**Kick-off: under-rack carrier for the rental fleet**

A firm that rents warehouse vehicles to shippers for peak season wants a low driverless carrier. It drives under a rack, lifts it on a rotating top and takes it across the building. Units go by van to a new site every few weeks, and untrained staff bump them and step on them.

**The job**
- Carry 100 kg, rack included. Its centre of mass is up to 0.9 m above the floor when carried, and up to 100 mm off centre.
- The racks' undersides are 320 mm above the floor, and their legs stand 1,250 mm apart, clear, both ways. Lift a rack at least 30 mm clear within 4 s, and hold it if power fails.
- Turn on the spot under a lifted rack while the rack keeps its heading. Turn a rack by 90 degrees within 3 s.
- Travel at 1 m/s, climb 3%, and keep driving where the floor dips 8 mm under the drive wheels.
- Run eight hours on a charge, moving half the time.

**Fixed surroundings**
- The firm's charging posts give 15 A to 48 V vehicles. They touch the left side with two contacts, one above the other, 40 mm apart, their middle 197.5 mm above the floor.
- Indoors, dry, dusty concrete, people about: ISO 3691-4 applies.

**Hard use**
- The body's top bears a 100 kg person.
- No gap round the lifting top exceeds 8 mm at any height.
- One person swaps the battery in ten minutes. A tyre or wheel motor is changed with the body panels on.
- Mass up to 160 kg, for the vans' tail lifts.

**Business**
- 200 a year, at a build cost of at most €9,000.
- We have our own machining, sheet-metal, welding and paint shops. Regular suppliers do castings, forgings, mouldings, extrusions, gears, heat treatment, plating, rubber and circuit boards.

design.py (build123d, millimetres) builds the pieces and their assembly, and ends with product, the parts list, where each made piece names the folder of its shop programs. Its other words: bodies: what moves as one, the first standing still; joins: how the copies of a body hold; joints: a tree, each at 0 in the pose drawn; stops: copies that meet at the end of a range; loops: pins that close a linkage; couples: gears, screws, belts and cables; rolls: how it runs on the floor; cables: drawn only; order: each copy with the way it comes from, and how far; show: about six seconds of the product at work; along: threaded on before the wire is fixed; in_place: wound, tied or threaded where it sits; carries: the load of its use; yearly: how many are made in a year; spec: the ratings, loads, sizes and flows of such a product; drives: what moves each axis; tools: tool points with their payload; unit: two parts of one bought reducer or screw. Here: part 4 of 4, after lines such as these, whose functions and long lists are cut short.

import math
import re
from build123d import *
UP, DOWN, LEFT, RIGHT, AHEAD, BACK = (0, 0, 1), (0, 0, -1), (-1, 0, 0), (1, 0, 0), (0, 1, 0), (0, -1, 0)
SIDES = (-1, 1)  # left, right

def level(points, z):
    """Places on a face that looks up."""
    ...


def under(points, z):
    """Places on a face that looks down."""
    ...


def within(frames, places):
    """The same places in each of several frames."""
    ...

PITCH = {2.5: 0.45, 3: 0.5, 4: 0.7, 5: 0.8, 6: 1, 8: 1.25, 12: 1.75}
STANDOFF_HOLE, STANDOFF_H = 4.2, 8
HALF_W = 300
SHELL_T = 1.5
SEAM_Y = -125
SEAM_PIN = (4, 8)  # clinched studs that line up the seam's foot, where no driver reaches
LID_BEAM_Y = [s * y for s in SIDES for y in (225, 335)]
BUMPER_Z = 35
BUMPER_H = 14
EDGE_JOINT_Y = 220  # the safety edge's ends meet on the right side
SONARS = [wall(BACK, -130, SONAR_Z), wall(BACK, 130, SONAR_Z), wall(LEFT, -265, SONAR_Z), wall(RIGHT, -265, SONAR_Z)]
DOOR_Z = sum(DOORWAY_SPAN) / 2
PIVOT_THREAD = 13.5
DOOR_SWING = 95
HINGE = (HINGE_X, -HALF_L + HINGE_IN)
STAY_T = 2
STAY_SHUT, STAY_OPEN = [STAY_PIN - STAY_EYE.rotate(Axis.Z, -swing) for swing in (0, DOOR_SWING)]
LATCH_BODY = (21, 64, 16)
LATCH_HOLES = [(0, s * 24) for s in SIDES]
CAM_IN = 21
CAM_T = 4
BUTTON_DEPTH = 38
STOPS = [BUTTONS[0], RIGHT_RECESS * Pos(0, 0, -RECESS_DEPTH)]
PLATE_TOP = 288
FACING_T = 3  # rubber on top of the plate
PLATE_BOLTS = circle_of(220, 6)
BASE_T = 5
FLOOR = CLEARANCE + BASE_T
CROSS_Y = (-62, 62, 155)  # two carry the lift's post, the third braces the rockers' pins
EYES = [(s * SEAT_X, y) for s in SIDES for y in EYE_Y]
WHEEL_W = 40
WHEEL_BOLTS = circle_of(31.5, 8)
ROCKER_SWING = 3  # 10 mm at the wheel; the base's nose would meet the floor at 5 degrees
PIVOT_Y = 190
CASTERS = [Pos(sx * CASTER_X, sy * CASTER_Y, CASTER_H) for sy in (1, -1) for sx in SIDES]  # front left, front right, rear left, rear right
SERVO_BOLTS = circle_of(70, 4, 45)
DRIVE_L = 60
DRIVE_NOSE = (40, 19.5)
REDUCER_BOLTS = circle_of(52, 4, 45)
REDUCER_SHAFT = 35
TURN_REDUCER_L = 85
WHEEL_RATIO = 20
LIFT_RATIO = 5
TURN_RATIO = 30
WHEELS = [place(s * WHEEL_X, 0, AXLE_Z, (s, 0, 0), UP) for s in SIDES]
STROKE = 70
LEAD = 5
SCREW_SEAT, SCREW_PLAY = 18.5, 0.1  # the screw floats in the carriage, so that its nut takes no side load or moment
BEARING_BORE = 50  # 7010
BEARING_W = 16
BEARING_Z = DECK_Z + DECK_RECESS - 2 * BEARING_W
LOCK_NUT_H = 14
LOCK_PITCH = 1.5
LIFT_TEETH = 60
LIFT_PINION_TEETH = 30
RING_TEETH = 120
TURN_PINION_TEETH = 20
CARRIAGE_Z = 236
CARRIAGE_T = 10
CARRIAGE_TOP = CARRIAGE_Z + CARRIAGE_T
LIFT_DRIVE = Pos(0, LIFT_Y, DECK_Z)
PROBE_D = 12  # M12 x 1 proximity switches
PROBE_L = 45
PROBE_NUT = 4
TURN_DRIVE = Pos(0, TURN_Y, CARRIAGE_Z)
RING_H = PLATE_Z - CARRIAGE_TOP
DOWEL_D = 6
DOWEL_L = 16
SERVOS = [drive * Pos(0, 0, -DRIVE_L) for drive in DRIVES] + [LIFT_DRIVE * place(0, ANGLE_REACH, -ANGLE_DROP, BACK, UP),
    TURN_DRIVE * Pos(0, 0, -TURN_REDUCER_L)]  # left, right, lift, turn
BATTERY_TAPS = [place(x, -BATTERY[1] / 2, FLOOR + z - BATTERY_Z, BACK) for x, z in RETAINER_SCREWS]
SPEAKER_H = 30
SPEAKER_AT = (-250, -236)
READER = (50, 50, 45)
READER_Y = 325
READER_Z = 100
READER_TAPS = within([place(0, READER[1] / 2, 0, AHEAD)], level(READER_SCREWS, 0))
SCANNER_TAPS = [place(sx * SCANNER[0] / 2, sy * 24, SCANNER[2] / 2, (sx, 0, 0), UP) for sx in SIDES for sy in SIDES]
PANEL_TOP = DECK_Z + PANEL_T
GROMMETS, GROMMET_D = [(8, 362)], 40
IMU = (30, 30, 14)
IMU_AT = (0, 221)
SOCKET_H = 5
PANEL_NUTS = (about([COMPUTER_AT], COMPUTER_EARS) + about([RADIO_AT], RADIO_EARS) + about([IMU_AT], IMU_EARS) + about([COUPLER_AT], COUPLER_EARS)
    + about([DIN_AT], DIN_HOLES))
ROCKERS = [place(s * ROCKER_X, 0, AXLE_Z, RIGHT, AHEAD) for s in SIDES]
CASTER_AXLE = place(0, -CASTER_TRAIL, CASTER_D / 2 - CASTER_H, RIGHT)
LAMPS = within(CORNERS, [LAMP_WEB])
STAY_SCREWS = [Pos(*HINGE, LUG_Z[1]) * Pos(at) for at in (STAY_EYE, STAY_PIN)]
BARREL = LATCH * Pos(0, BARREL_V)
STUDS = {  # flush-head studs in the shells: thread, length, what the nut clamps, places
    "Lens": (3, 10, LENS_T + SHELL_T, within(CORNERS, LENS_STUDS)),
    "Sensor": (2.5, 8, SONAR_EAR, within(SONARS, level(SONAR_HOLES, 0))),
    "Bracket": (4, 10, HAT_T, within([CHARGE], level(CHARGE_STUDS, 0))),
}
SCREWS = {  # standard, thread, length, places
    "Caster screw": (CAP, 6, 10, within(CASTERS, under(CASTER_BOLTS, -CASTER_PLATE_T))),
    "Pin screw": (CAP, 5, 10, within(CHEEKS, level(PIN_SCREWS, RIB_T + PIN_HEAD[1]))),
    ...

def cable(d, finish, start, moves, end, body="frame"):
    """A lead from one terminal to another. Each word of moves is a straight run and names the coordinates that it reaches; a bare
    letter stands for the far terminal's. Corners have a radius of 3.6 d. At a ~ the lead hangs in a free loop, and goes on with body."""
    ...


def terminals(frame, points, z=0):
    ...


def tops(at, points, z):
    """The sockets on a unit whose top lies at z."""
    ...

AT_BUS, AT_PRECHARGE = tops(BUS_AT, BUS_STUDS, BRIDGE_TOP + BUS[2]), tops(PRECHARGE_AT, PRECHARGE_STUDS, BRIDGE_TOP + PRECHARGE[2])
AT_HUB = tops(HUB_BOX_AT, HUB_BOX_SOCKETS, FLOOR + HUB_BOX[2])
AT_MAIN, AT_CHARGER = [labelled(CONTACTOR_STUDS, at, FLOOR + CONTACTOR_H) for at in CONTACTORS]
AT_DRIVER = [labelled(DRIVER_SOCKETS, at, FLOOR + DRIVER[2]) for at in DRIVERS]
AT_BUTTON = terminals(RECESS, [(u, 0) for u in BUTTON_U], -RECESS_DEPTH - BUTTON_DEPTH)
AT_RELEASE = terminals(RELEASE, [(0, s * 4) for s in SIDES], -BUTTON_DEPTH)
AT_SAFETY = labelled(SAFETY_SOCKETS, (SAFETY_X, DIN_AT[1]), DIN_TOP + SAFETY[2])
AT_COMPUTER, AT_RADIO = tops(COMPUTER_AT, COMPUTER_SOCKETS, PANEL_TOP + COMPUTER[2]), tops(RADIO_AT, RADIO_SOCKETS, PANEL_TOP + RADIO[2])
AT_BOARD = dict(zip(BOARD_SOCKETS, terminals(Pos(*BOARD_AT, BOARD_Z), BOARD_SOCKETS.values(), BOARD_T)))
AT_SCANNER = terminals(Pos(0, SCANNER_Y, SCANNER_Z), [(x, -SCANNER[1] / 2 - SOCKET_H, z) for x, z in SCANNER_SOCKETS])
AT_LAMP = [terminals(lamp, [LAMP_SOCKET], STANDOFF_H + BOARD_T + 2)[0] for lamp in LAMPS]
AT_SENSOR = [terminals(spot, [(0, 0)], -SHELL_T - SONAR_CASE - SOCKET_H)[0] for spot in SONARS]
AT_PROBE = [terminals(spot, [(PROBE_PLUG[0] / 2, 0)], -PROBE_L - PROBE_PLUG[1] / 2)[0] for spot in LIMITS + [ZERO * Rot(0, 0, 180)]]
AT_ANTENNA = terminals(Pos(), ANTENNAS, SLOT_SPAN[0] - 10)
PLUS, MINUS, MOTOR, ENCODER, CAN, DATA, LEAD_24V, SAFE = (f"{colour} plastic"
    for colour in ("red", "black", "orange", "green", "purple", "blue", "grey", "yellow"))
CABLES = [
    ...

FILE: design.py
    # stop circuit
    cable(4, SAFE, AT_BUTTON[0], "x-200 z258 x-100y290z264 xy", AT_SAFETY["stop"]),
    cable(4, SAFE, *terminals(STOPS[1], [(0, 0)], -BUTTON_DEPTH), "x212 z270 xy", AT_SAFETY["right stop"]),
    cable(4, SAFE, AT_BUTTON[1], "x-200 z262 x-150y270z266 xy", AT_SAFETY["reset"]),
    cable(3.5, SAFE, (HALF_W + 14, EDGE_JOINT_Y, BUMPER_Z + BUMPER_H / 2), "z56 x278 z250 x100y275z258 xy", AT_SAFETY["edge"]),
    cable(4.5, SAFE, AT_SCANNER[0], "y367 z130 x-2y360z160 z258 xy", AT_SAFETY["scanner"]),
    cable(3.5, SAFE, AT_MAIN["coil"], "z205 x-135y-215 x-152y-170z193 y150 x-90y200z255 xy", AT_SAFETY["contactor"]),
    cable(3.5, SAFE, AT_PRECHARGE[2], "z209 x-172y-235 x-157y-172z193 y156 x-70y202z254 xy", AT_SAFETY["precharge"]),
    cable(5, SAFE, AT_SAFETY["drivers"], "z268 x80y215z240 x171y170z185 y-170 x225y-290 x235yz", AT_RELEASE[1]),
    cable(5, SAFE, AT_RELEASE[0], "x232 x200y-251z130 xy", AT_DRIVER[0]["safety in"]),
    cable(5, SAFE, AT_DRIVER[0]["safety out"], "z95 xy", AT_DRIVER[1]["safety in"]),
    cable(5, SAFE, AT_DRIVER[1]["safety out"], "z88 xy", AT_DRIVER[2]["safety in"]),
    cable(5, SAFE, AT_DRIVER[2]["safety out"], "z88 xy", AT_DRIVER[3]["safety in"]),
    cable(4, ENCODER, AT_DRIVER[0]["speed"], "z193 x165y-183 y155 x50y210z256 xy", AT_SAFETY["left speed"]),
    cable(4, ENCODER, AT_DRIVER[1]["speed"], "z193 x158y-165 y148 x70y205z256 xy", AT_SAFETY["right speed"]),
    cable(4.5, DATA, AT_SAFETY["computer"], "z258 x50y320 xy", AT_COMPUTER[2]),
    # navigation
    cable(4.5, DATA, AT_SCANNER[1], "y367 z130 x17y366z160 z245 x90y325 xy", AT_COMPUTER[3]),
    cable(4.5, DATA, (0, READER_Y, READER_Z + READER[2] / 2 + SOCKET_H), "z145 x12y353z152 z239 x100y335 xy", AT_COMPUTER[4]),
    cable(4.5, DATA, AT_RADIO[1], "z244 xy", AT_COMPUTER[5]),
    cable(3, DATA, *tops(IMU_AT, [(0, 0)], PANEL_TOP + IMU[2]), "z215 x150y225 x170y260z240 xy", AT_COMPUTER[6]),
    cable(3, MINUS, AT_ANTENNA[0], "z79 x-49y380 x2y371z130 z215 x50y339 y270z215 xy", AT_RADIO[2]),
    cable(3, MINUS, AT_ANTENNA[1], "z80 x50y380 x13y374z130 z222 x56y344 y279z222 xy", AT_RADIO[3]),
    # lamps, sensors and speaker
    cable(7, LEAD_24V, AT_HUB[7], "z193 x-169y-217 y155 x-186y200 y350z215 x-150y370z220 xy", AT_BOARD["hub"]),
    cable(3, LEAD_24V, AT_HUB[6], "z120 x-160y-290 xy", *tops(SPEAKER_AT, [(0, 0)], FLOOR + SPEAKER_H)),
    cable(3, LEAD_24V, AT_HUB[0], "z230 x-135y-410z250 xy-425z", AT_SENSOR[0]),
    cable(3, LEAD_24V, AT_HUB[2], "z241 x-60y-400 xy-400z", AT_SENSOR[1]),
    cable(3, LEAD_24V, AT_HUB[3], "z230 x-220y-290z250 x-250yz", AT_SENSOR[2]),
    cable(3, LEAD_24V, AT_HUB[5], "z250 x200y-290 x250yz", AT_SENSOR[3]),
    cable(3, LEAD_24V, AT_HUB[1], "z215 x-200y-400z225 xy", AT_LAMP[2]),
    cable(3, LEAD_24V, AT_HUB[4], "z253 x100y-401 x215y-400z230 xy", AT_LAMP[3]),
    cable(3, LEAD_24V, AT_HUB[8], "z199 x-153y-215 y-20 y15z214 x-130y38 ~z150 ~x-118y0 z232 x-88 x-78z", AT_PROBE[2], "carriage"),
    cable(3, LEAD_24V, AT_BOARD["right lamp"], "z232 x60y396 x215y400z228 xy", AT_LAMP[0]),
    cable(3, LEAD_24V, AT_BOARD["left lamp"], "z228 x-215y400 xy", AT_LAMP[1]),
    cable(3, LEAD_24V, AT_BUTTON[2], "x-203 y370z198 xy", AT_BOARD["start"]),
    cable(3, LEAD_24V, AT_CHARGER["coil"], "z193 x-162y-180 y158 x-179y200z203 y375z194 xy", AT_BOARD["charge coil"]),
    cable(3, LEAD_24V, AT_PROBE[0], "y135 z115 x-99y250z155 x-5y364z158 z194 xy", AT_BOARD["lower limit"]),
    cable(3, LEAD_24V, AT_PROBE[1], "y150 x-100y240z158 x-2y355z160 z194 xy", AT_BOARD["upper limit"]),
]


# ======== The product
def named(piece, first=1, last=None):
    """The names of copies first to last; of all of them, for a set of screws."""
    return [f"{piece}-{k}" for k in range(first, (last or len(SCREWS[piece][3])) + 1)]


def share(piece, k, count):
    """The k-th group of count copies, counted from 0."""
    return named(piece, k * count + 1, (k + 1) * count)


def axis_of(spot, sign=1):
    return [round(sign * v, 6) for v in Plane(spot).z_dir]


def put(copies, way=UP, travel=300):
    return {"put": [copies] if isinstance(copies, str) else copies, "from": way, "travel": travel}


def first(*copies):
    return {"put": list(copies)}


def group(name, *steps):
    return {"group": name, "steps": list(steps)}


def by_way(copies, places, sign, travel):
    ways = {}
    for copy, spot in zip(copies, places):
        ways.setdefault(tuple(axis_of(spot, sign)), []).append(copy)
    return [put(copies, way, travel) for way, copies in ways.items()]


def drive(name, start=1, stop=None, travel=None):
    """Steps that drive a set's screws, one step for each direction."""
    length, places = SCREWS[name][2:]
    return by_way(named(name, start, stop), places[start - 1:], 1, travel or length + 5)


def on_studs(name, what, start, stop):
    """Steps that press studs in from outside, or run their nuts on from inside."""
    length, places = STUDS[name][1::2]
    return by_way(named(f"{name} {what}", start, stop), places[start - 1:], 1 if what == "stud" else -1, length + 5)


def tapped(places, thread, depth, pitch=None):
    return [{"male": False, "d": thread, "pitch": pitch or PITCH[thread], "from": tuple(spot.position), "to": tuple((spot * Pos(0, 0, -depth)).position)}
        for spot in places]


def male(thread, pitch, z0, z1):
    return [{"male": True, "d": thread, "pitch": pitch, "from": (0, 0, z0), "to": (0, 0, z1)}]


def made(name, material, finish):
    return name, {"folder": name.lower().replace(" ", "_"), "material": material, "finish": finish}


def bought(name, what, finish, material, grams=None, threads=None, **words):
    return name, {"bought": what, "finish": finish, "material": material, **({"grams": grams} if grams else {}), **({"threads": threads} if threads else {}),
        **words}


def hinge(name, on, spot, sign=1, **words):
    return {"name": name, "type": "hinge", "on": on, "moves": name, "at": tuple(spot.position), "axis": axis_of(spot, sign), **words}


def servo_on(k):
    """A servo goes onto its reducer."""
    return [put([f"Servo motor-{k + 1}", f"Servo rotor-{k + 1}"], axis_of(SERVOS[k], -1), 40), *drive("Servo screw", 4 * k + 1, 4 * k + 4)]


def gearmotor(k, reducer):
    return group(f"gearmotor {k + 1}", first(f"{reducer}-1", f"{reducer} input-1", f"{reducer} output-1"), *servo_on(k))


def caster(k):
    return [put([f"Caster {part}-{k + 1}" for part in ("plate", "fork", "wheel")], DOWN, 110), *drive("Caster screw", 4 * k + 1, 4 * k + 4)]


def running_gear(k):
    """One side's rocker; then its drive unit, which is built on the bench and goes in from below, as it does when a tyre or motor is changed."""
    n, out, inner = k + 1, (SIDES[k], 0, 0), (-SIDES[k], 0, 0)
    return [
        group(f"rocker {n}", first(f"Rocker beam-{n}"), put(f"Rocker boss-{n}", out, 40), put(f"Caster pad-{n}", DOWN, 20),
            put(f"Rocker bush-{2 * n - 1}", LEFT, 20), put(f"Rocker bush-{2 * n}", RIGHT, 20), *caster(k)),
        put(f"@rocker {n}"), put(f"Rocker pin-{n}", out, 100), *drive("Pin screw", 2 * n - 1, 2 * n),
        group(f"wheel {n}", first(f"Wheel hub-{n}"), {"put": [f"Tyre-{n}"], "in_place": "poured"}),
        group(f"drive {n}", first(f"Drive mount-{n}"), put(share("Mount dowel", k, 2), UP, 20),
            put([f"Wheel reducer{part}-{n}" for part in ("", " input", " output")], inner, 30), *drive("Drive screw", 8 * k + 1, 8 * n, 70), *servo_on(k),
            put(f"@wheel {n}", out, 20), *drive("Wheel screw", 8 * k + 1, 8 * n)),
        put(f"@drive {n}", DOWN, 160), *drive("Mount screw", 4 * k + 1, 4 * n, 100),
    ]


def corner_light(k):
    n, inner = k + 1, axis_of(LAMPS[k], -1)
    return [
        group(f"lamp {n}", first(f"Lamp bracket-{n}"), put(share("Standoff", k, 2), inner, 15), put(f"Lamp board-{n}", axis_of(LAMPS[k]), 20),
        *drive("Lamp board screw", 2 * n - 1, 2 * n)),
        {"put": [f"Lens-{n}"], "path": [[13 * v for v in inner], [0, 0, -2], [37 * inner[0], 5 * inner[1], 0], [60 * v for v in inner]]},
            put(f"@lamp {n}", inner, 60), *on_studs("Lens", "nut", 4 * k + 1, 4 * n),
    ]


RED, GREY, BLACK, ZINC, STEEL, ALLOY = "#f5302c paint", "dark grey paint", "black plastic", "zinc steel", "steel", "aluminium"
S235, S355, DC01, DX51D, C45, AL6061 = "mild steel S235", "steel S355", "steel DC01", "galvanised steel DX51D", "steel C45", "aluminium 6061-T6"
SERVO = "brushless servo motor 48 V 200 W 0.64 Nm 3000 rpm, 60 frame, with 0.3 Nm brake and batteryless absolute multi-turn encoder"
WHEEL_REDUCER, LIFT_REDUCER, TURN_REDUCER = "sealed planetary reducer 20:1, size 64, flange output", "right-angle planetary reducer 5:1, size 60", "planetary reducer 30:1, size 60"
CASTER, BEARING, BALL_SCREW = "swivel castor 75 mm, polyurethane, 100 kg", "sealed angular-contact ball bearing 7010, 50 x 80 x 16", "ball screw 25 x 5 with flange nut, end machined"
SLEWING, LATCH_UNIT, STOP_BUTTON = "sealed slewing ring bearing, 120 outside teeth of module 2", "flush cabinet latch 27 x 88 with quarter-turn lock", "emergency stop button 22 mm, 40 mm head, two NC contacts"
ISOLATOR_UNIT = "rotary battery isolator switch 48 V 63 A, with its 45 mm knob"
NAMES = ("left", "right")
SWIVELS = ("front left", "front right", "rear left", "rear right")

product = {
    "name": "Lifting rotary-top AGV, 100 kg",
    "yearly": 200,
    "pieces": dict([
        *[made(name, S235, GREY) for name in ("Base plate", "Side rib", "Cross rib", "Cheek", "Deck seat", "Caster bridge", "Rim", "Rocker beam", "Rocker boss",
            "Caster pad")],
        made("Drive mount", S235, ZINC),
        *[made(name, S235, ZINC) for name in ("Lift post", "Deck", "Carriage", "Stop disc", "End washer", "Zero flag", "Limit bracket", "Reader bracket",
            "Scanner stand", "Latch cam")],
        *[made(name, DC01, RED) for name in ("Front shell", "Rear shell", "Lid", "Door", "Door jamb", "Recess wall", "Recess back",
            "Right recess wall", "Right recess back", "Scanner hood",
            "Scanner sill", "Charge bracket")],
        *[made(name, DX51D, ZINC) for name in ("Lid post", "Lamp bracket", "Latch clamp", "Battery tray", "Retainer", "Panel")],
        *[made(name, C45, "blackened steel") for name in ("Nut hub", "Lift gear", "Lift pinion", "Turn pinion")],
        *[made(name, S235, RED) for name in ("Hinge lug", "Hinge bar", "Stay lug")],
        made("Lid beam", S355, RED),
        made("Door stay", DC01, ZINC),
        made("Load plate", S235, "#77797b paint"),
        made("Plate facing", "rubber NBR", "black rubber"),
        made("Skirt", DC01, "black paint"),
        made("Rocker pin", C45, "chrome"),
        made("Guide shaft", "hardened shaft steel", STEEL),
        made("Guide housing", AL6061, ALLOY),
        made("Wheel hub", AL6061, ALLOY),
        made("Tyre", "rubber", "#d9772b rubber"),
        made("Stop ring", "rubber NBR", "black rubber"),
        made("Bumper rail", "aluminium 6063-T6", ALLOY),
        made("Lens", "PC", "#66f57f plastic"),
        made("Charge block", "acetal (POM)", BLACK),
        made("Runner", "acetal (POM)", "white plastic"),
        made("Charge strip", "copper", "silver"),
        made("Lamp board", "FR4", "white plastic"),
        made("Control board", "FR4", "green plastic"),
        bought("Servo motor", SERVO, "black paint", ALLOY, 1100),
        bought("Servo rotor", SERVO, STEEL, STEEL, 300),
        bought("Wheel reducer", WHEEL_REDUCER, "#2d5fa8 paint", STEEL, 950, tapped(under(SERVO_BOLTS, -DRIVE_L), 5, 11)),
        bought("Wheel reducer input", WHEEL_REDUCER, STEEL, STEEL, 100),
        bought("Wheel reducer output", WHEEL_REDUCER, STEEL, STEEL, 550, tapped(level(WHEEL_BOLTS, DRIVE_NOSE[1]), 5, 9)),
        bought("Lift reducer", LIFT_REDUCER, "#2d5fa8 paint", STEEL, 1200,
            tapped(level(REDUCER_BOLTS, 0), 5, 10) + tapped(within([LIFT_DRIVE.inverse() * SERVOS[2]], under(SERVO_BOLTS, 0)), 5, 11)),
        bought("Lift reducer input", LIFT_REDUCER, STEEL, STEEL, 100),
        bought("Lift reducer output", LIFT_REDUCER, STEEL, STEEL, 400, tapped([Pos(0, 0, REDUCER_SHAFT)], 5, 12)),
        bought("Turn reducer", TURN_REDUCER, "#2d5fa8 paint", STEEL, 750,
            tapped(level(REDUCER_BOLTS, 0), 5, 10) + tapped(under(SERVO_BOLTS, -TURN_REDUCER_L), 5, 11)),
        bought("Turn reducer input", TURN_REDUCER, STEEL, STEEL, 100),
        bought("Turn reducer output", TURN_REDUCER, STEEL, STEEL, 350, tapped([Pos(0, 0, REDUCER_SHAFT)], 5, 12)),
        bought("Caster plate", CASTER, ZINC, STEEL, 280),
        bought("Caster fork", CASTER, ZINC, STEEL, 280),
        bought("Caster wheel", CASTER, "#d9772b plastic", "PA6", 240),
        bought("Rocker bush", "flanged sintered bronze bush 20 x 24 x 16, ISO 2795", "bronze", "sintered bronze", 20),
        bought("Buffer", "rubber buffer 20 x 15 with M6 stud", "black rubber", "rubber", 12, male(6, 1, 0, -BASE_T)),
        bought("Bearing outer ring", BEARING, STEEL, "bearing steel 100Cr6", 140),
        bought("Bearing inner ring", BEARING, STEEL, "bearing steel 100Cr6", 110),
        bought("Lock nut", "self-locking shaft nut GUK M50x1.5", ZINC, STEEL, 190, tapped([Pos()], BEARING_BORE, LOCK_NUT_H, LOCK_PITCH)),
        bought("Ball nut", BALL_SCREW, STEEL, STEEL, 400),
        bought("Ball screw", BALL_SCREW, "chrome", STEEL, 530, tapped([Pos(0, 0, CARRIAGE_T + SCREW_PLAY)], 8, 16)),
        bought("Linear bushing", "self-lubricating bronze bush with graphite plugs 25 x 32 x 20, ISO 4379", "bronze", "bronze", 50),
        bought("Eye bolt", "lifting eye bolt DIN 580 M8, 140 kg", ZINC, STEEL, 50, male(8, PITCH[8], 0, -13)),
        bought("Slewing inner ring", SLEWING, STEEL, STEEL, 2700),
        bought("Slewing outer ring", SLEWING, "blackened steel", STEEL, 2700, tapped(level(PLATE_BOLTS, RING_H), 8, 16)),
        bought("Safety edge", "pressure-sensitive safety edge, EPDM 24 x 14, 8k2, cut to length", "black rubber", "rubber EPDM", 700),
        bought("Battery", "LiFePO4 battery pack 48 V 20 Ah with BMS protection, thermistors, CAN charge gauge and hand-charger socket", "#2b4f8c paint", STEEL,
            10000, tapped(BATTERY_TAPS, 6, 12)),
        bought("Battery plug", "polarised two-pole battery plug 60 A with signal contacts, angled, latching", "orange plastic", "PA6", 60),
        bought("Servo driver", "CANopen servo driver 48 V 8 A, 20 A peak, with two-channel STO, 24 V logic supply, brake output and release input", "black paint",
            ALLOY, 200),
        bought("Brake chopper", "brake chopper 48 V with its resistor, 2.2 ohm, 50 W, 1.5 kW peak", ALLOY, ALLOY, 220),
        bought("Contactor", "DC contactor 48 V 50 A with mirror contact, coil 24 V with suppressor", BLACK, "PBT-GF30", 190),
        bought("Precharge unit", "precharge relay 24 V with a 47 ohm 25 W resistor", BLACK, "PBT-GF30", 110),
        bought("Wake diode", "blocking diode module 100 V with a 2 A current limiter", BLACK, "PBT-GF30", 40),
        bought("Shell socket", "polarised four-pole power socket 60 A, surface mounting", "orange plastic", "PA6", 60),
        bought("Shell plug", "polarised four-pole power plug 60 A, latching", "orange plastic", "PA6", 40),
        bought("Main fuse", "fuse holder with MIDI fuse 58 V 40 A", BLACK, "PBT-GF30", 60),
        bought("Bus block", "covered two-pole distribution block 100 A, with four 15 A fuses and one 10 A fuse, 58 V", "grey plastic", "PA6", 150),
        bought("Sensor hub", "M8 sensor distribution box, 8 ports, 24 V", "yellow plastic", "PBT-GF30", 90),
        bought("Speaker", "voice alarm speaker 24 V 3 W", BLACK, "ABS", 110),
        bought("Floor reader", "floor code reader with ring light 24 V 4 W", "#2b6f5c paint", ALLOY, 180, tapped(READER_TAPS, 4, 8)),
        bought("Laser scanner", "safety laser scanner 24 V 6 W with switched field sets", BLACK, ALLOY, 600, tapped(SCANNER_TAPS, 4, 9)),
        bought("Converter", "DC-DC converter 48 V to 24 V 120 W with fused input", ALLOY, ALLOY, 400),
        bought("Safety controller", "two-channel safety controller 24 V 3 W with speed monitor and contactor feedback", "yellow plastic", "PA6", 220),
        bought("Terminal block", "fused distribution terminals 24 V", "grey plastic", "PA6", 70),
        bought("Computer", "fanless navigation computer 24 V 15 W", ALLOY, ALLOY, 750),
        bought("Radio", "WLAN client 24 V 3 W", "grey paint", ALLOY, 140),
        bought("Inertial sensor", "six-axis inertial sensor 5 V", "orange paint", ALLOY, 30),
        bought("Antenna", "stub antenna 2.4 and 5 GHz", BLACK, "ABS", 12, male(6, 1, -1, -10)),
        bought("Proximity switch", "inductive proximity switch M12x1, 4 mm range, 24 V", "chrome", "brass", 25, male(PROBE_D, 1, -1, 1 - PROBE_L)),
        bought("Switch nut", "sensor nut M12x1, 17 across flats", "chrome", "brass", 4, tapped([Pos(0, 0, PROBE_NUT)], PROBE_D, PROBE_NUT, 1)),
        bought("Range sensor", "optical range sensor 24 V", BLACK, "ABS", 25),
        bought("Stop button body", STOP_BUTTON, "#f0b030 plastic", "PA6", 45, male(22, 1, 0, -14)),
        bought("Stop button head", STOP_BUTTON, "#e8201c plastic", "PA6", 15),
        bought("Reset button", "push button 22 mm, amber, 24 V", "#ffa040 plastic", "PA6", 35, male(22, 1, 0, -14)),
        bought("Start button", "push button 22 mm, white, 24 V", "white plastic", "PA6", 35, male(22, 1, 0, -14)),
        bought("Release switch", "key switch 22 mm, 24 V", BLACK, "PA6", 50, male(22, 1, 0, -14)),
        bought("Isolator", ISOLATOR_UNIT, BLACK, "PA6", 110, male(22, 1, 6, -SHELL_T)),
        bought("Isolator knob", ISOLATOR_UNIT, BLACK, "PA6", 22),
        bought("Button nut", "panel nut M22x1", "chrome", "brass", 7, tapped([Pos(0, 0, 4)], 22, 4, 1)),
        bought("Latch body", LATCH_UNIT, "#bcbcbc paint", "zinc", 130, tapped(under(LATCH_HOLES, -LATCH_BODY[2]), 3, 7)),
        bought("Latch barrel", LATCH_UNIT, "#bcbcbc paint", "zinc", 11, tapped(under([(0, 0)], 0.3 - CAM_IN - CAM_T), 4, 9)),
        bought("Pivot screw", "set screw with dog point ISO 4028 M5x16", ZINC, STEEL, 2, male(5, PITCH[5], PIVOT_THREAD, 0)),
        bought("Stay screw", "slotted shoulder screw DIN 923 M4, shoulder 5.5 x 2.5", ZINC, STEEL, 2, male(4, PITCH[4], 0, -6)),
        bought("Terminal sleeve", "brass spacer 5.3 x 8 x 10", "brass", "brass", 2),
        bought("Terminal lug", "ring terminal M5 for 6 mm2, angled", "silver", "copper", 4),
        bought("Motor cable clip", "nylon twin clip for a 6 and a 4.5 mm cable", "white plastic", "PA6", 2),
        bought("Sensor cable clip", "nylon P-clip for a 3 mm cable", "white plastic", "PA6", 1),
        bought("Shell clip", "bonded nylon twin clip for two 5 mm cables", "white plastic", "PA6", 3),
        bought("Hinge washer", "nylon washer 5.2 x 8 x 1.5", "white plastic", "PA6"),
        bought("DIN rail", "DIN rail 35 x 7.5, EN 60715", ZINC, STEEL, 60),
        bought("Wire duct", "slotted wire duct 30 x 25", "grey plastic", "PVC", 40),
        bought("Cross duct", "slotted wire duct 20 x 25", "grey plastic", "PVC", 15),
        bought("Panel grommet", "rubber grommet for a 40 mm hole", "black rubber", "rubber", 3),
        bought("Lead grommet", "rubber grommet for a 10 mm hole", "black rubber", "rubber", 1),
        *[(name, {"bought": f"ISO2338 {DOWEL_D}x{DOWEL_L}"}) for name in ("Dowel", "Mount dowel")],
        *[(name, {"bought": what}) for name, what in (("Standoff", f"STANDOFF M3x{STANDOFF_H}"),
            ("Lid nut", "CLINCH M3"), ("Seam nut", "CLINCH M4"), ("Charge nut", "CLINCH M5"), ("Antenna nut", "ISO4032 M6"), ("Panel nut", "CLINCH M4"),
            ("Terminal nut", "ISO10511 M5"), ("Terminal washer", "ISO7089 M5"), ("Cam washer", "ISO7089 M4"), ("Pivot nut", "ISO4032 M5"))],
        *[(f"{name} stud", {"bought": f"STUD M{thread}x{length}", "finish": "blackened steel"}) for name, (thread, length, *_) in STUDS.items()],
        ("Seam pin", {"bought": f"STUD M{SEAM_PIN[0]}x{SEAM_PIN[1]}"}),
        *[(f"{name} nut", {"bought": f"ISO10511 M{thread}"}) for name, (thread, *_) in STUDS.items()],
        *[(name, {"bought": f"{standard} M{thread}x{length}",
            **({"finish": "blackened steel"} if name in ("Plate screw", "Flag screw",
            "Charge block screw") else {"finish": "#a01815 paint"} if name == "Lid screw" else {})}) for name, (standard, thread, length, _) in SCREWS.items()],
    ]),
    "bodies": {
        "frame": ["Base plate-1"],
        **{f"{side} rocker": [f"{piece}-{k + 1}" for piece in ("Rocker beam", "Rocker boss", "Caster pad", "Caster plate", "Drive mount", "Wheel reducer",
            "Servo motor")] + share("Rocker bush", k, 2) + share("Caster screw", k, 4) + share("Servo screw", k, 4) + share("Drive screw", k, 8)
            + share("Mount dowel", k, 2) + share("Mount screw", k, 4) for k, side in enumerate(NAMES)},
        **{f"{side} wheel": [f"{piece}-{k + 1}" for piece in ("Wheel hub", "Tyre", "Wheel reducer output")] + share("Wheel screw", k, 8)
            for k, side in enumerate(NAMES)},
        **{f"{side} rotor": [f"Servo rotor-{k + 1}", f"Wheel reducer input-{k + 1}"] for k, side in enumerate(NAMES)},
        **{f"{corner} swivel": [f"Caster fork-{k + 1}"] for k, corner in enumerate(SWIVELS)},
        **{f"{corner} caster": [f"Caster wheel-{k + 1}"] for k, corner in enumerate(SWIVELS)},
        "carriage": ["Carriage-1", "Ball screw-1", "Skirt-1", "Turn reducer-1", "Servo motor-4", "Slewing inner ring-1", "Proximity switch-3",
            *named("Switch nut", 5, 6), *named("Guide shaft", 1, 4), *named("Stop disc", 1, 5), *named("Dowel", 1, 2), *named("Disc screw"),
            *named("Guide screw"), *named("Skirt screw"), *named("Ring screw"), *named("Reducer screw", 5), *named("Servo screw", 13),
            "Sensor cable clip-1", "Clip screw-4"],
        "lift nut": ["Ball nut-1", "Nut hub-1", "Lift gear-1", "Lock nut-1", *named("Bearing inner ring", 1, 2), *named("Ball nut screw")],
        "lift pinion": ["Lift pinion-1", "Lift reducer output-1", "End washer-1", "Pinion screw-1"],
        "lift rotor": ["Servo rotor-3", "Lift reducer input-1"],
        "turntable": ["Load plate-1", "Plate facing-1", "Slewing outer ring-1", "Zero flag-1", *named("Plate screw"), *named("Flag screw")],
        "turn pinion": ["Turn pinion-1", "Turn reducer output-1", "End washer-2", "Pinion screw-2"],
        "turn rotor": ["Servo rotor-4", "Turn reducer input-1"],
        "door": ["Door-1", "Latch body-1", "Latch clamp-1", *named("Latch screw"), "Stay lug-1", "Stay screw-1"],
        "stay": ["Door stay-1"],
        "latch": ["Latch barrel-1", "Latch cam-1", "Cam washer-1", "Cam screw-1"],
    },
    "joins": [
        # frame and rockers: MIG fillet welds
        *[[f"{piece}-{n}", "Base plate-1", "weld"] for piece in ("Side rib", "Cheek", "Caster bridge", "Rim") for n in (1, 2)],
        *[[f"{piece}-{n}", f"Side rib-{n}", "weld"] for piece in ("Deck seat", "Caster bridge") for n in (1, 2)],
        *[[rib, copy, "weld"] for rib in named("Cross rib", 1, len(CROSS_Y)) for copy in ("Base plate-1", "Side rib-1", "Side rib-2")],
        *[[f"{piece}-{n}", f"Rocker beam-{n}", "weld"] for piece in ("Rocker boss", "Caster pad") for n in (1, 2)],
        # shells: TIG stitch welds from inside
        *[[copy, "Front shell-1", "weld"] for copy in ("Recess wall-1", "Right recess wall-1", "Scanner hood-1", "Scanner sill-1")],
        ["Recess back-1", "Recess wall-1", "weld"], ["Right recess back-1", "Right recess wall-1", "weld"], ["Scanner sill-1", "Scanner hood-1", "weld"],
        *[[copy, "Rear shell-1", "weld"] for copy in ("Hinge lug-1", "Hinge bar-1", "Door jamb-1")],
        ["Stay lug-1", "Door-1", "weld"],
        *[[copy, "Lid-1", "weld"] for copy in named("Lid beam", 1, len(LID_BEAM_Y))],
        # bushes, tyres, bearings, clinched hardware and clips
        *[[f"Rocker bush-{n}", f"Rocker boss-{(n + 1) // 2}", "press"] for n in range(1, 5)],
        *[[f"Tyre-{n}", f"Wheel hub-{n}", "overmould"] for n in (1, 2)],
        *[[f"Bearing inner ring-{n}", "Nut hub-1", "press"] for n in (1, 2)],
        *[[f"Dowel-{n}", "Carriage-1", "press"] for n in (1, 2)],
        *[[f"Mount dowel-{n}", f"Drive mount-{(n + 1) // 2}", "press"] for n in range(1, 5)],
        *[[f"Linear bushing-{n}", f"Guide housing-{(n + 1) // 2}", "press"] for n in range(1, 9)],
        *[[f"Stop ring-{n}", f"Guide housing-{n}", "glue"] for n in range(1, 5)],
        ["Plate facing-1", "Load plate-1", "glue"],
        *[[f"Standoff-{n}", f"Lamp bracket-{(n + 1) // 2}" if n < 9 else "Panel-1", "press"] for n in range(1, 13)],
        *[[f"Lid nut-{n}", "Front shell-1" if n < 7 else "Rear shell-1", "press"] for n in range(1, 11)],
        *[[f"Charge nut-{n}", "Charge bracket-1", "press"] for n in (1, 2)],
        *[[f"{name} stud-{k + 1}", "Front shell-1" if spot.position.Y > SEAM_Y else "Rear shell-1", "press"] for name, (*_, places) in STUDS.items()
            for k, spot in enumerate(places)],
        *[[copy, "Panel-1", "press"] for copy in named("Panel nut", 1, len(PANEL_NUTS))],
        *[[f"Seam nut-{n}", "Rear shell-1", "press"] for n in (1, 2)],
        *[[f"Seam pin-{n}", "Front shell-1", "press"] for n in (1, 2)],
        *[[copy, "DIN rail-1", "snap"] for copy in ("Converter-1", "Safety controller-1", "Terminal block-1")],
        *[[copy, "Panel-1", "snap"] for copy in named("Panel grommet", 1, len(GROMMETS))],
        ["Battery plug-1", "Battery-1", "snap"], ["Shell plug-1", "Shell socket-1", "snap"],
        ["Lead grommet-1", "Front shell-1", "snap"],
        *[[copy, "Front shell-1", "glue"] for copy in named("Shell clip", 1, 2)],
    ],

    # The buttons' strokes and the isolator's quarter turn lie inside bought units and have no joints here
    "joints": [
        *[hinge(f"{side} rocker", "frame", ROCKERS[k] * Pos(PIVOT_Y, 0), range=[-ROCKER_SWING, ROCKER_SWING], holds_by="load") for k, side in enumerate(NAMES)],
        *[hinge(f"{side} wheel", f"{side} rocker", WHEELS[k] * Pos(0, 0, WHEEL_W / 2), -SIDES[k]) for k, side in enumerate(NAMES)],
        *[hinge(f"{side} rotor", f"{side} rocker", SERVOS[k], -SIDES[k]) for k, side in enumerate(NAMES)],
        *[hinge(f"{corner} swivel", f"{NAMES[k]} rocker" if k < 2 else "frame", CASTERS[k] * Pos(0, 0, -8)) for k, corner in enumerate(SWIVELS)],
        *[hinge(f"{corner} caster", f"{corner} swivel", CASTERS[k] * CASTER_AXLE, -1) for k, corner in enumerate(SWIVELS)],
        {"name": "lift", "type": "slide", "on": "frame", "moves": "carriage", "at": [0, 0, CARRIAGE_Z], "axis": UP, "range": [0, STROKE]},
        hinge("lift nut", "frame", Pos(0, 0, BEARING_Z + BEARING_W)),
        hinge("lift pinion", "frame", LIFT_DRIVE),
        hinge("lift rotor", "frame", SERVOS[2]),
        hinge("turntable", "carriage", Pos(0, 0, CARRIAGE_TOP + RING_H / 2)),
        hinge("turn pinion", "carriage", TURN_DRIVE),
        hinge("turn rotor", "carriage", SERVOS[3]),
        hinge("door", "frame", Pos(*HINGE, DOOR_Z), -1, range=[0, DOOR_SWING], after={"latch": 90}, holds_by=["Latch cam-1", "Door jamb-1"]),
        # the latch's lever springs out and turns with its barrel; only the barrel turns here
        hinge("latch", "door", BARREL, -1, range=[0, 90], holds_by=["Latch barrel-1", "Latch body-1"]),
        hinge("stay", "door", STAY_SCREWS[0] * Pos(0, 0, -STAY_T)),
    ],
    "loops": [{"between": ["stay", "frame"], "type": "slot", "at": tuple((STAY_SCREWS[1] * Pos(0, 0, -STAY_T)).position), "axis": UP,
        "along": tuple(STAY_SHUT.normalized())}],
    "stops": [
        *[{"joint": f"{side} rocker", "at": way * ROCKER_SWING, "between": [f"Rocker beam-{k + 1}", f"Buffer-{k + (1 if way > 0 else 3)}"]}
            for k, side in enumerate(NAMES) for way in SIDES],
        {"joint": "lift", "at": 0, "between": ["Carriage-1", "Stop ring-1"]},
        {"joint": "lift", "at": STROKE, "between": ["Stop disc-1", "Guide housing-1"]},
        {"joint": "door", "at": 0, "between": ["Door-1", "Door jamb-1"]},
        {"joint": "door", "at": DOOR_SWING, "between": ["Door stay-1", "Stay screw-2"]},
    ],
    "couples": [
        *[{"follows": f"{side} rotor", "drive": f"{side} wheel", "ratio": WHEEL_RATIO,
            "between": [f"Wheel reducer input-{k + 1}", f"Wheel reducer output-{k + 1}"], "unit": True} for k, side in enumerate(NAMES)],
        {"follows": "lift nut", "drive": "lift", "ratio": -360 / LEAD, "between": ["Ball nut-1", "Ball screw-1"], "unit": True},
        {"follows": "lift pinion", "drive": "lift nut", "ratio": -LIFT_TEETH / LIFT_PINION_TEETH, "between": ["Lift pinion-1", "Lift gear-1"]},
        {"follows": "lift rotor", "drive": "lift pinion", "ratio": LIFT_RATIO, "between": ["Lift reducer input-1", "Lift reducer output-1"], "unit": True},
        {"follows": "turn pinion", "drive": "turntable", "ratio": -RING_TEETH / TURN_PINION_TEETH, "between": ["Turn pinion-1", "Slewing outer ring-1"]},
        {"follows": "turn rotor", "drive": "turn pinion", "ratio": TURN_RATIO, "between": ["Turn reducer input-1", "Turn reducer output-1"], "unit": True},
    ],
    # 0.64 Nm at 3000 rpm gives 12 Nm and 1.18 m/s at a wheel; the drivers limit the lift (6.7 kN) and the turntable (105 Nm) to these ratings
    "drives": [
        *[{"joint": f"{side} wheel", "by": [f"Servo motor-{k + 1}", f"Servo rotor-{k + 1}"], "rated": 12, "peak": 36, "speed": 900, "brake": True}
            for k, side in enumerate(NAMES)],
        {"joint": "lift", "by": ["Servo motor-3", "Servo rotor-3"], "rated": 2000, "peak": 4000, "speed": 25, "brake": True},
        {"joint": "turntable", "by": ["Servo motor-4", "Servo rotor-4"], "rated": 60, "peak": 120, "speed": 60, "brake": True},
    ],
    "tools": [{"on": "Plate facing-1", "at": [0, 0, PLATE_TOP + FACING_T], "payload_kg": 100}],
    "carries": [{"on": ["Load plate-1"], "newtons": 981}],
    "rolls": {"along": AHEAD, "wheels": [[f"{side} wheel", f"Tyre-{k + 1}"] for k, side in enumerate(NAMES)]
        + [[f"{corner} caster", f"Caster wheel-{k + 1}"] for k, corner in enumerate(SWIVELS)]},
    # Rails:
    #   48 V battery, 40 A: plug, main fuse, shell socket, isolator and back; 6 mm2, minus straight to the bus block
    #   48 V motor bus, 4 x 5.3 A rated, 32 A with both wheels at peak: main contactor, bus block, a 15 A fuse and 2 x 1.5 mm2 to each driver;
    #     the precharge unit fills the bus at 1.1 A before the contactor closes, and the chopper, on a 10 A fuse, takes what a full or cut-off battery can't
    #   48 V charging, 15 A: strips, brass sleeves, ring terminals, shell socket, charge contactor, main fuse; 6 mm2. The wake diode bridges the
    #     open contactor inward only, so a charger revives a flat pack and the strips stay dead; the pack also has a socket for a hand charger
    #   24 V, 5 A: converter (fed by 4 mm2 from behind the isolator), fused terminals; computer, radio, control board, safety controller and,
    #     through its lead to the drivers, their logic, which no stop cuts, and the four brakes, 0.3 A each
    #   5 V and 3.3 V, 0.1 A: regulators on the control board
    # Loads and inputs:
    #   left, right, lift and turn motor with its brake: Servo driver-1 to -4, orange, 4 x 0.75 + 2 x 0.34 mm2; absolute encoder: the same driver, green
    #   drivers and BMS: CAN from the computer through the control board, then left, right, lift, turn, battery; purple. The BMS reports charge,
    #     current and temperature, and goes to sleep at 10 %, which keeps enough to lift the brakes
    #   stop buttons, reset button, safety edge, scanner fields (and the scanner's 24 V): safety controller, yellow
    #   safety controller to the drivers in a chain, yellow: 24 V, stop request, STO A and B, brake supply, brake release. Any stop ramps the
    #     motors down at 1 m/s2 (SS1), then opens both STO channels and cuts the brakes' supply, so the brakes fall in at rest
    #   main contactor with its mirror contact, and precharge relay: safety controller, yellow; the stop buttons open it as well, a field or the edge doesn't
    #   both wheels' speed: from their drivers to the safety controller, green. It picks the scanner's field by speed, checks the ramp, and holds
    #     0.1 m/s in reverse and at the corners in turns on the spot, and 0.3 m/s with the short field that enters a rack; its state goes to the computer, blue
    #   release switch: in the chain; its key opens STO and puts 24 V on both wheels' brakes, so that the vehicle can be pushed
    #   scanner data, floor reader (with its 24 V), radio, inertial sensor: computer, blue; antennas: radio, black coax
    #   start button, both lift limit switches, front lamps, charge contactor's coil: control board, grey
    #   four range sensors, turntable zero switch, rear lamps, speaker: sensor hub, and its 10-core trunk to the control board; grey
    "cables": CABLES,
    "order": [
        first("Base plate-1"), put(named("Side rib", 1, 2)), put(named("Cross rib", 1, len(CROSS_Y))), put(named("Cheek", 1, 2)),
        put(named("Caster bridge", 1, 2)), put(named("Deck seat", 1, 2)), put("Rim-1"), put("Rim-2"),
        # the bare frame lies on its side for the post's screws, and then stands on trestles
        put("Lift post-1"), *drive("Post foot screw"), put(named("Eye bolt", 1, len(EYES)), UP, 20), *caster(2), *caster(3), put(named("Buffer", 1, 2)),
        *running_gear(0), *running_gear(1),
        put([*named("Servo driver", 1, 4), *named("Contactor", 1, 2), "Main fuse-1", "Bus block-1", "Sensor hub-1", "Speaker-1", "Brake chopper-1",
            "Precharge unit-1", "Wake diode-1", "Cross duct-1"]), *drive("Unit screw"), *drive("Cross duct screw"),
        put("Motor cable clip-3", LEFT, 15), *drive("Clip screw", 3, 3),
        put("Battery tray-1"), put(named("Runner", 1, 2)), *drive("Runner screw"),
        group("limits", first("Limit bracket-1"), put(named("Proximity switch", 1, 2), LEFT, 40), put(["Switch nut-1", "Switch nut-3"], RIGHT, 25),
            put(["Switch nut-2", "Switch nut-4"], LEFT, 25)), {"put": ["@limits"], "path": [[10, 0, 0], [0, 0, 300]]},
        group("reader", first("Reader bracket-1"), put("Floor reader-1", BACK, 20), *drive("Reader screw")), put("@reader"),
        put("Scanner stand-1"), *drive("Bracket screw"), put("Laser scanner-1"), *drive("Scanner screw"),
        group("hub", first("Nut hub-1"), put(["Bearing inner ring-2", "Bearing outer ring-2"], DOWN, 55),
            put(["Bearing inner ring-1", "Bearing outer ring-1"], DOWN, 40), put("Lock nut-1", DOWN, 20)),
        put("@hub", UP, 100),
        *[group(f"guide {n}", first(f"Guide housing-{n}"), put(f"Linear bushing-{2 * n - 1}", DOWN, 30), put(f"Linear bushing-{2 * n}", UP, 30),
            put(f"Stop ring-{n}", UP, 10)) for n in range(1, 5)],
        gearmotor(2, "Lift reducer"),
        group("deck", first("Deck-1"), *[put(f"@guide {n}", UP, 60) for n in range(1, 5)], *drive("Housing screw"), put("@gearmotor 3", DOWN, 50),
            *drive("Reducer screw", 1, 4), put(named("Motor cable clip", 1, 2) + named("Buffer", 3, 4), DOWN, 15), *drive("Clip screw", 1, 2)),
        put("@deck"), *drive("Post screw"), *drive("Deck screw"),
        put("Lift gear-1", UP, 60), put("Lift pinion-1", UP, 60), put("End washer-1", UP, 20), *drive("Pinion screw", 1, 1),
        put(["Ball nut-1", "Ball screw-1"], UP, 200), *drive("Ball nut screw"),
        put(named("Wire duct", 1, 2)), *drive("Duct screw"),
        group("panel", first("Panel-1"), put(named("Standoff", 9, 12), DOWN, 15), put(named("Panel nut", 1, len(PANEL_NUTS)), DOWN, 5),
            put(named("Panel grommet", 1, len(GROMMETS)), UP, 10), put("DIN rail-1", UP, 20), *drive("Rail screw"), put("Control board-1", UP, 20),
            *drive("Control board screw"),
              put(["Computer-1", "Radio-1", "Inertial sensor-1", "Shell socket-1"], UP, 60), *drive("Panel unit screw"),
                  put(["Converter-1", "Safety controller-1", "Terminal block-1"], UP, 20)),
        put("@panel"), *drive("Panel screw"),
        gearmotor(3, "Turn reducer"),
        group("carriage", first("Carriage-1"), put(named("Dowel", 1, 2), UP, 20), put(named("Guide shaft", 1, 4), DOWN, 20), *drive("Guide screw"),
            put("Proximity switch-3", UP, 40), put("Switch nut-5", UP, 35), put("Switch nut-6", DOWN, 25), put("Sensor cable clip-1", DOWN, 15),
            *drive("Clip screw", 4), put("@gearmotor 4", DOWN, 50), *drive("Reducer screw", 5), put("Skirt-1", UP, 60), *drive("Skirt screw")),
        put("@carriage"), put(named("Stop disc", 1, 4), DOWN, 60), put("Stop disc-5", UP, 50), *drive("Disc screw", travel=60),
        put(["Slewing inner ring-1", "Slewing outer ring-1"], UP, 60), *drive("Ring screw"), put("Turn pinion-1", UP, 60), put("End washer-2", UP, 20),
        *drive("Pinion screw", 2),
        put("Battery-1", BACK, 300), {"put": ["Retainer-1"], "path": [[0, -2, 0], [0, 0, 15], [0, -60, 0]]}, *drive("Retainer screw"), *drive("Battery screw"),
        put("Battery plug-1", BACK, 15),
        put(named("Lid post", 1, 4)), *drive("Lid post screw"),
        group("hat", first("Charge bracket-1"), put(named("Charge nut", 1, 2), RIGHT, 5)),
        group("charger", first("Charge block-1"), put(named("Charge strip", 1, 2), LEFT, 10), put(named("Terminal sleeve", 1, 4), RIGHT, 15),
            *drive("Terminal screw"), put(named("Terminal lug", 1, 2) + named("Terminal washer", 1, 2), RIGHT, 15), put(named("Terminal nut", 1, 4), RIGHT, 15),
            put("@hat", RIGHT, 30), *drive("Charge block screw")),
        group("front", first("Front shell-1"), put("Recess wall-1", RIGHT, 40), put("Recess back-1", RIGHT, 20),
            put("Right recess wall-1", LEFT, 40), put("Right recess back-1", LEFT, 20), put("Scanner hood-1", BACK, 40),
            put("Scanner sill-1", DOWN, 20), put(named("Seam pin", 1, 2), AHEAD, 15), put(named("Shell clip", 1, 2), RIGHT, 10),
            put(named("Lid nut", 1, 6), DOWN, 5), *on_studs("Lens", "stud", 1, 8), *on_studs("Bracket", "stud", 1, 4),
              put(["Stop button body-1", "Stop button head-1"], LEFT, 70), put(["Stop button body-2", "Stop button head-2"], RIGHT, 70), put(["Reset button-1", "Start button-1"], LEFT, 70),
                  put(named("Button nut", 1, 3), RIGHT, 40), put("Button nut-6", LEFT, 40), put("Isolator-1", RIGHT, 20), put("Button nut-4", LEFT, 20), put("Isolator knob-1", LEFT, 20),
              put("@charger", RIGHT, 30), *on_studs("Bracket", "nut", 1, 4), {"put": named("Antenna", 1, 2), "path": [[0, 0, 11.5], [0, 100, 0]]},
                  put(named("Antenna nut", 1, 2), DOWN, 15), put("Lead grommet-1", RIGHT, 10), *corner_light(0), *corner_light(1)),
        group("door", first("Door-1"), put("Stay lug-1", AHEAD, 20), put(["Latch body-1", "Latch barrel-1"], BACK, 30), put("Latch clamp-1", AHEAD, 25),
            *drive("Latch screw")),
        group("rear", first("Rear shell-1"), put(["Hinge lug-1", "Hinge bar-1", "Door jamb-1"], AHEAD, 30), put(named("Lid nut", 7, 10), DOWN, 5),
            put(named("Seam nut", 1, 2), BACK, 5), *on_studs("Lens", "stud", 9, 16), *on_studs("Sensor", "stud", 1, 8),
            put("Release switch-1", RIGHT, 50), put("Button nut-5", LEFT, 45),
              put("@door", BACK, 40), put(named("Hinge washer", 1, 2), RIGHT, 30), put("Pivot screw-1", UP, 15), put("Pivot screw-2", DOWN, 15),
                  put("Pivot nut-1", UP, 15), put("Pivot nut-2", DOWN, 15), put("Latch cam-1", AHEAD, 10), put("Cam washer-1", AHEAD, 10), *drive("Cam screw"),
              *corner_light(2), *corner_light(3), *[put(f"Range sensor-{k + 1}", axis_of(spot, -1), 30) for k, spot in enumerate(SONARS)],
                  *on_studs("Sensor", "nut", 1, 8),
              put("Door stay-1", DOWN, 20), put(named("Stay screw", 1, 2), DOWN, 15)),
        # the harness is laid before the shells go on; isolator and strips are wired to the shell plug on the bench; cables have no step here
        put("@front"), {"put": ["@rear"], "path": [[0, -8, 0], [0, 0, 300]]}, put("Shell plug-1", UP, 30),
        *[{"put": [f"Seam screw-{k + 1}"], "path": [[0, 15, 0], [-30 * s, 0, 0], [0, 0, 100]]} for k, s in enumerate(SIDES)],
        put("Bumper rail-1", AHEAD, 500), put("Bumper rail-2", BACK, 500), *drive("Shell screw"),
        {"put": ["Safety edge-1"], "in_place": "wound"},  # it is laid round the body and pressed over the T-rails by hand
        group("lid", first("Lid-1"), put(named("Lid beam", 1, len(LID_BEAM_Y)), DOWN, 20)), put("@lid", UP, 50), *drive("Lid screw"),
        group("plate", first("Load plate-1"), put("Zero flag-1", DOWN, 10), *drive("Flag screw"), put("Plate facing-1", UP, 20)), put("@plate", UP, 50), *drive("Plate screw"),
    ],
    "show": [
        {"move": {"roll": 400}, "seconds": 1},
        {"move": {"lift": STROKE}, "light": True, "seconds": 2.8},
        {"move": {"turntable": 90}, "seconds": 1.5},
        {"move": {"roll": 0}, "seconds": 1},
    ],
    "spec": {"size": [650, 1000, PLATE_TOP + FACING_T], "grams": 140000, "volts": 48, "run_hours": 8},
}
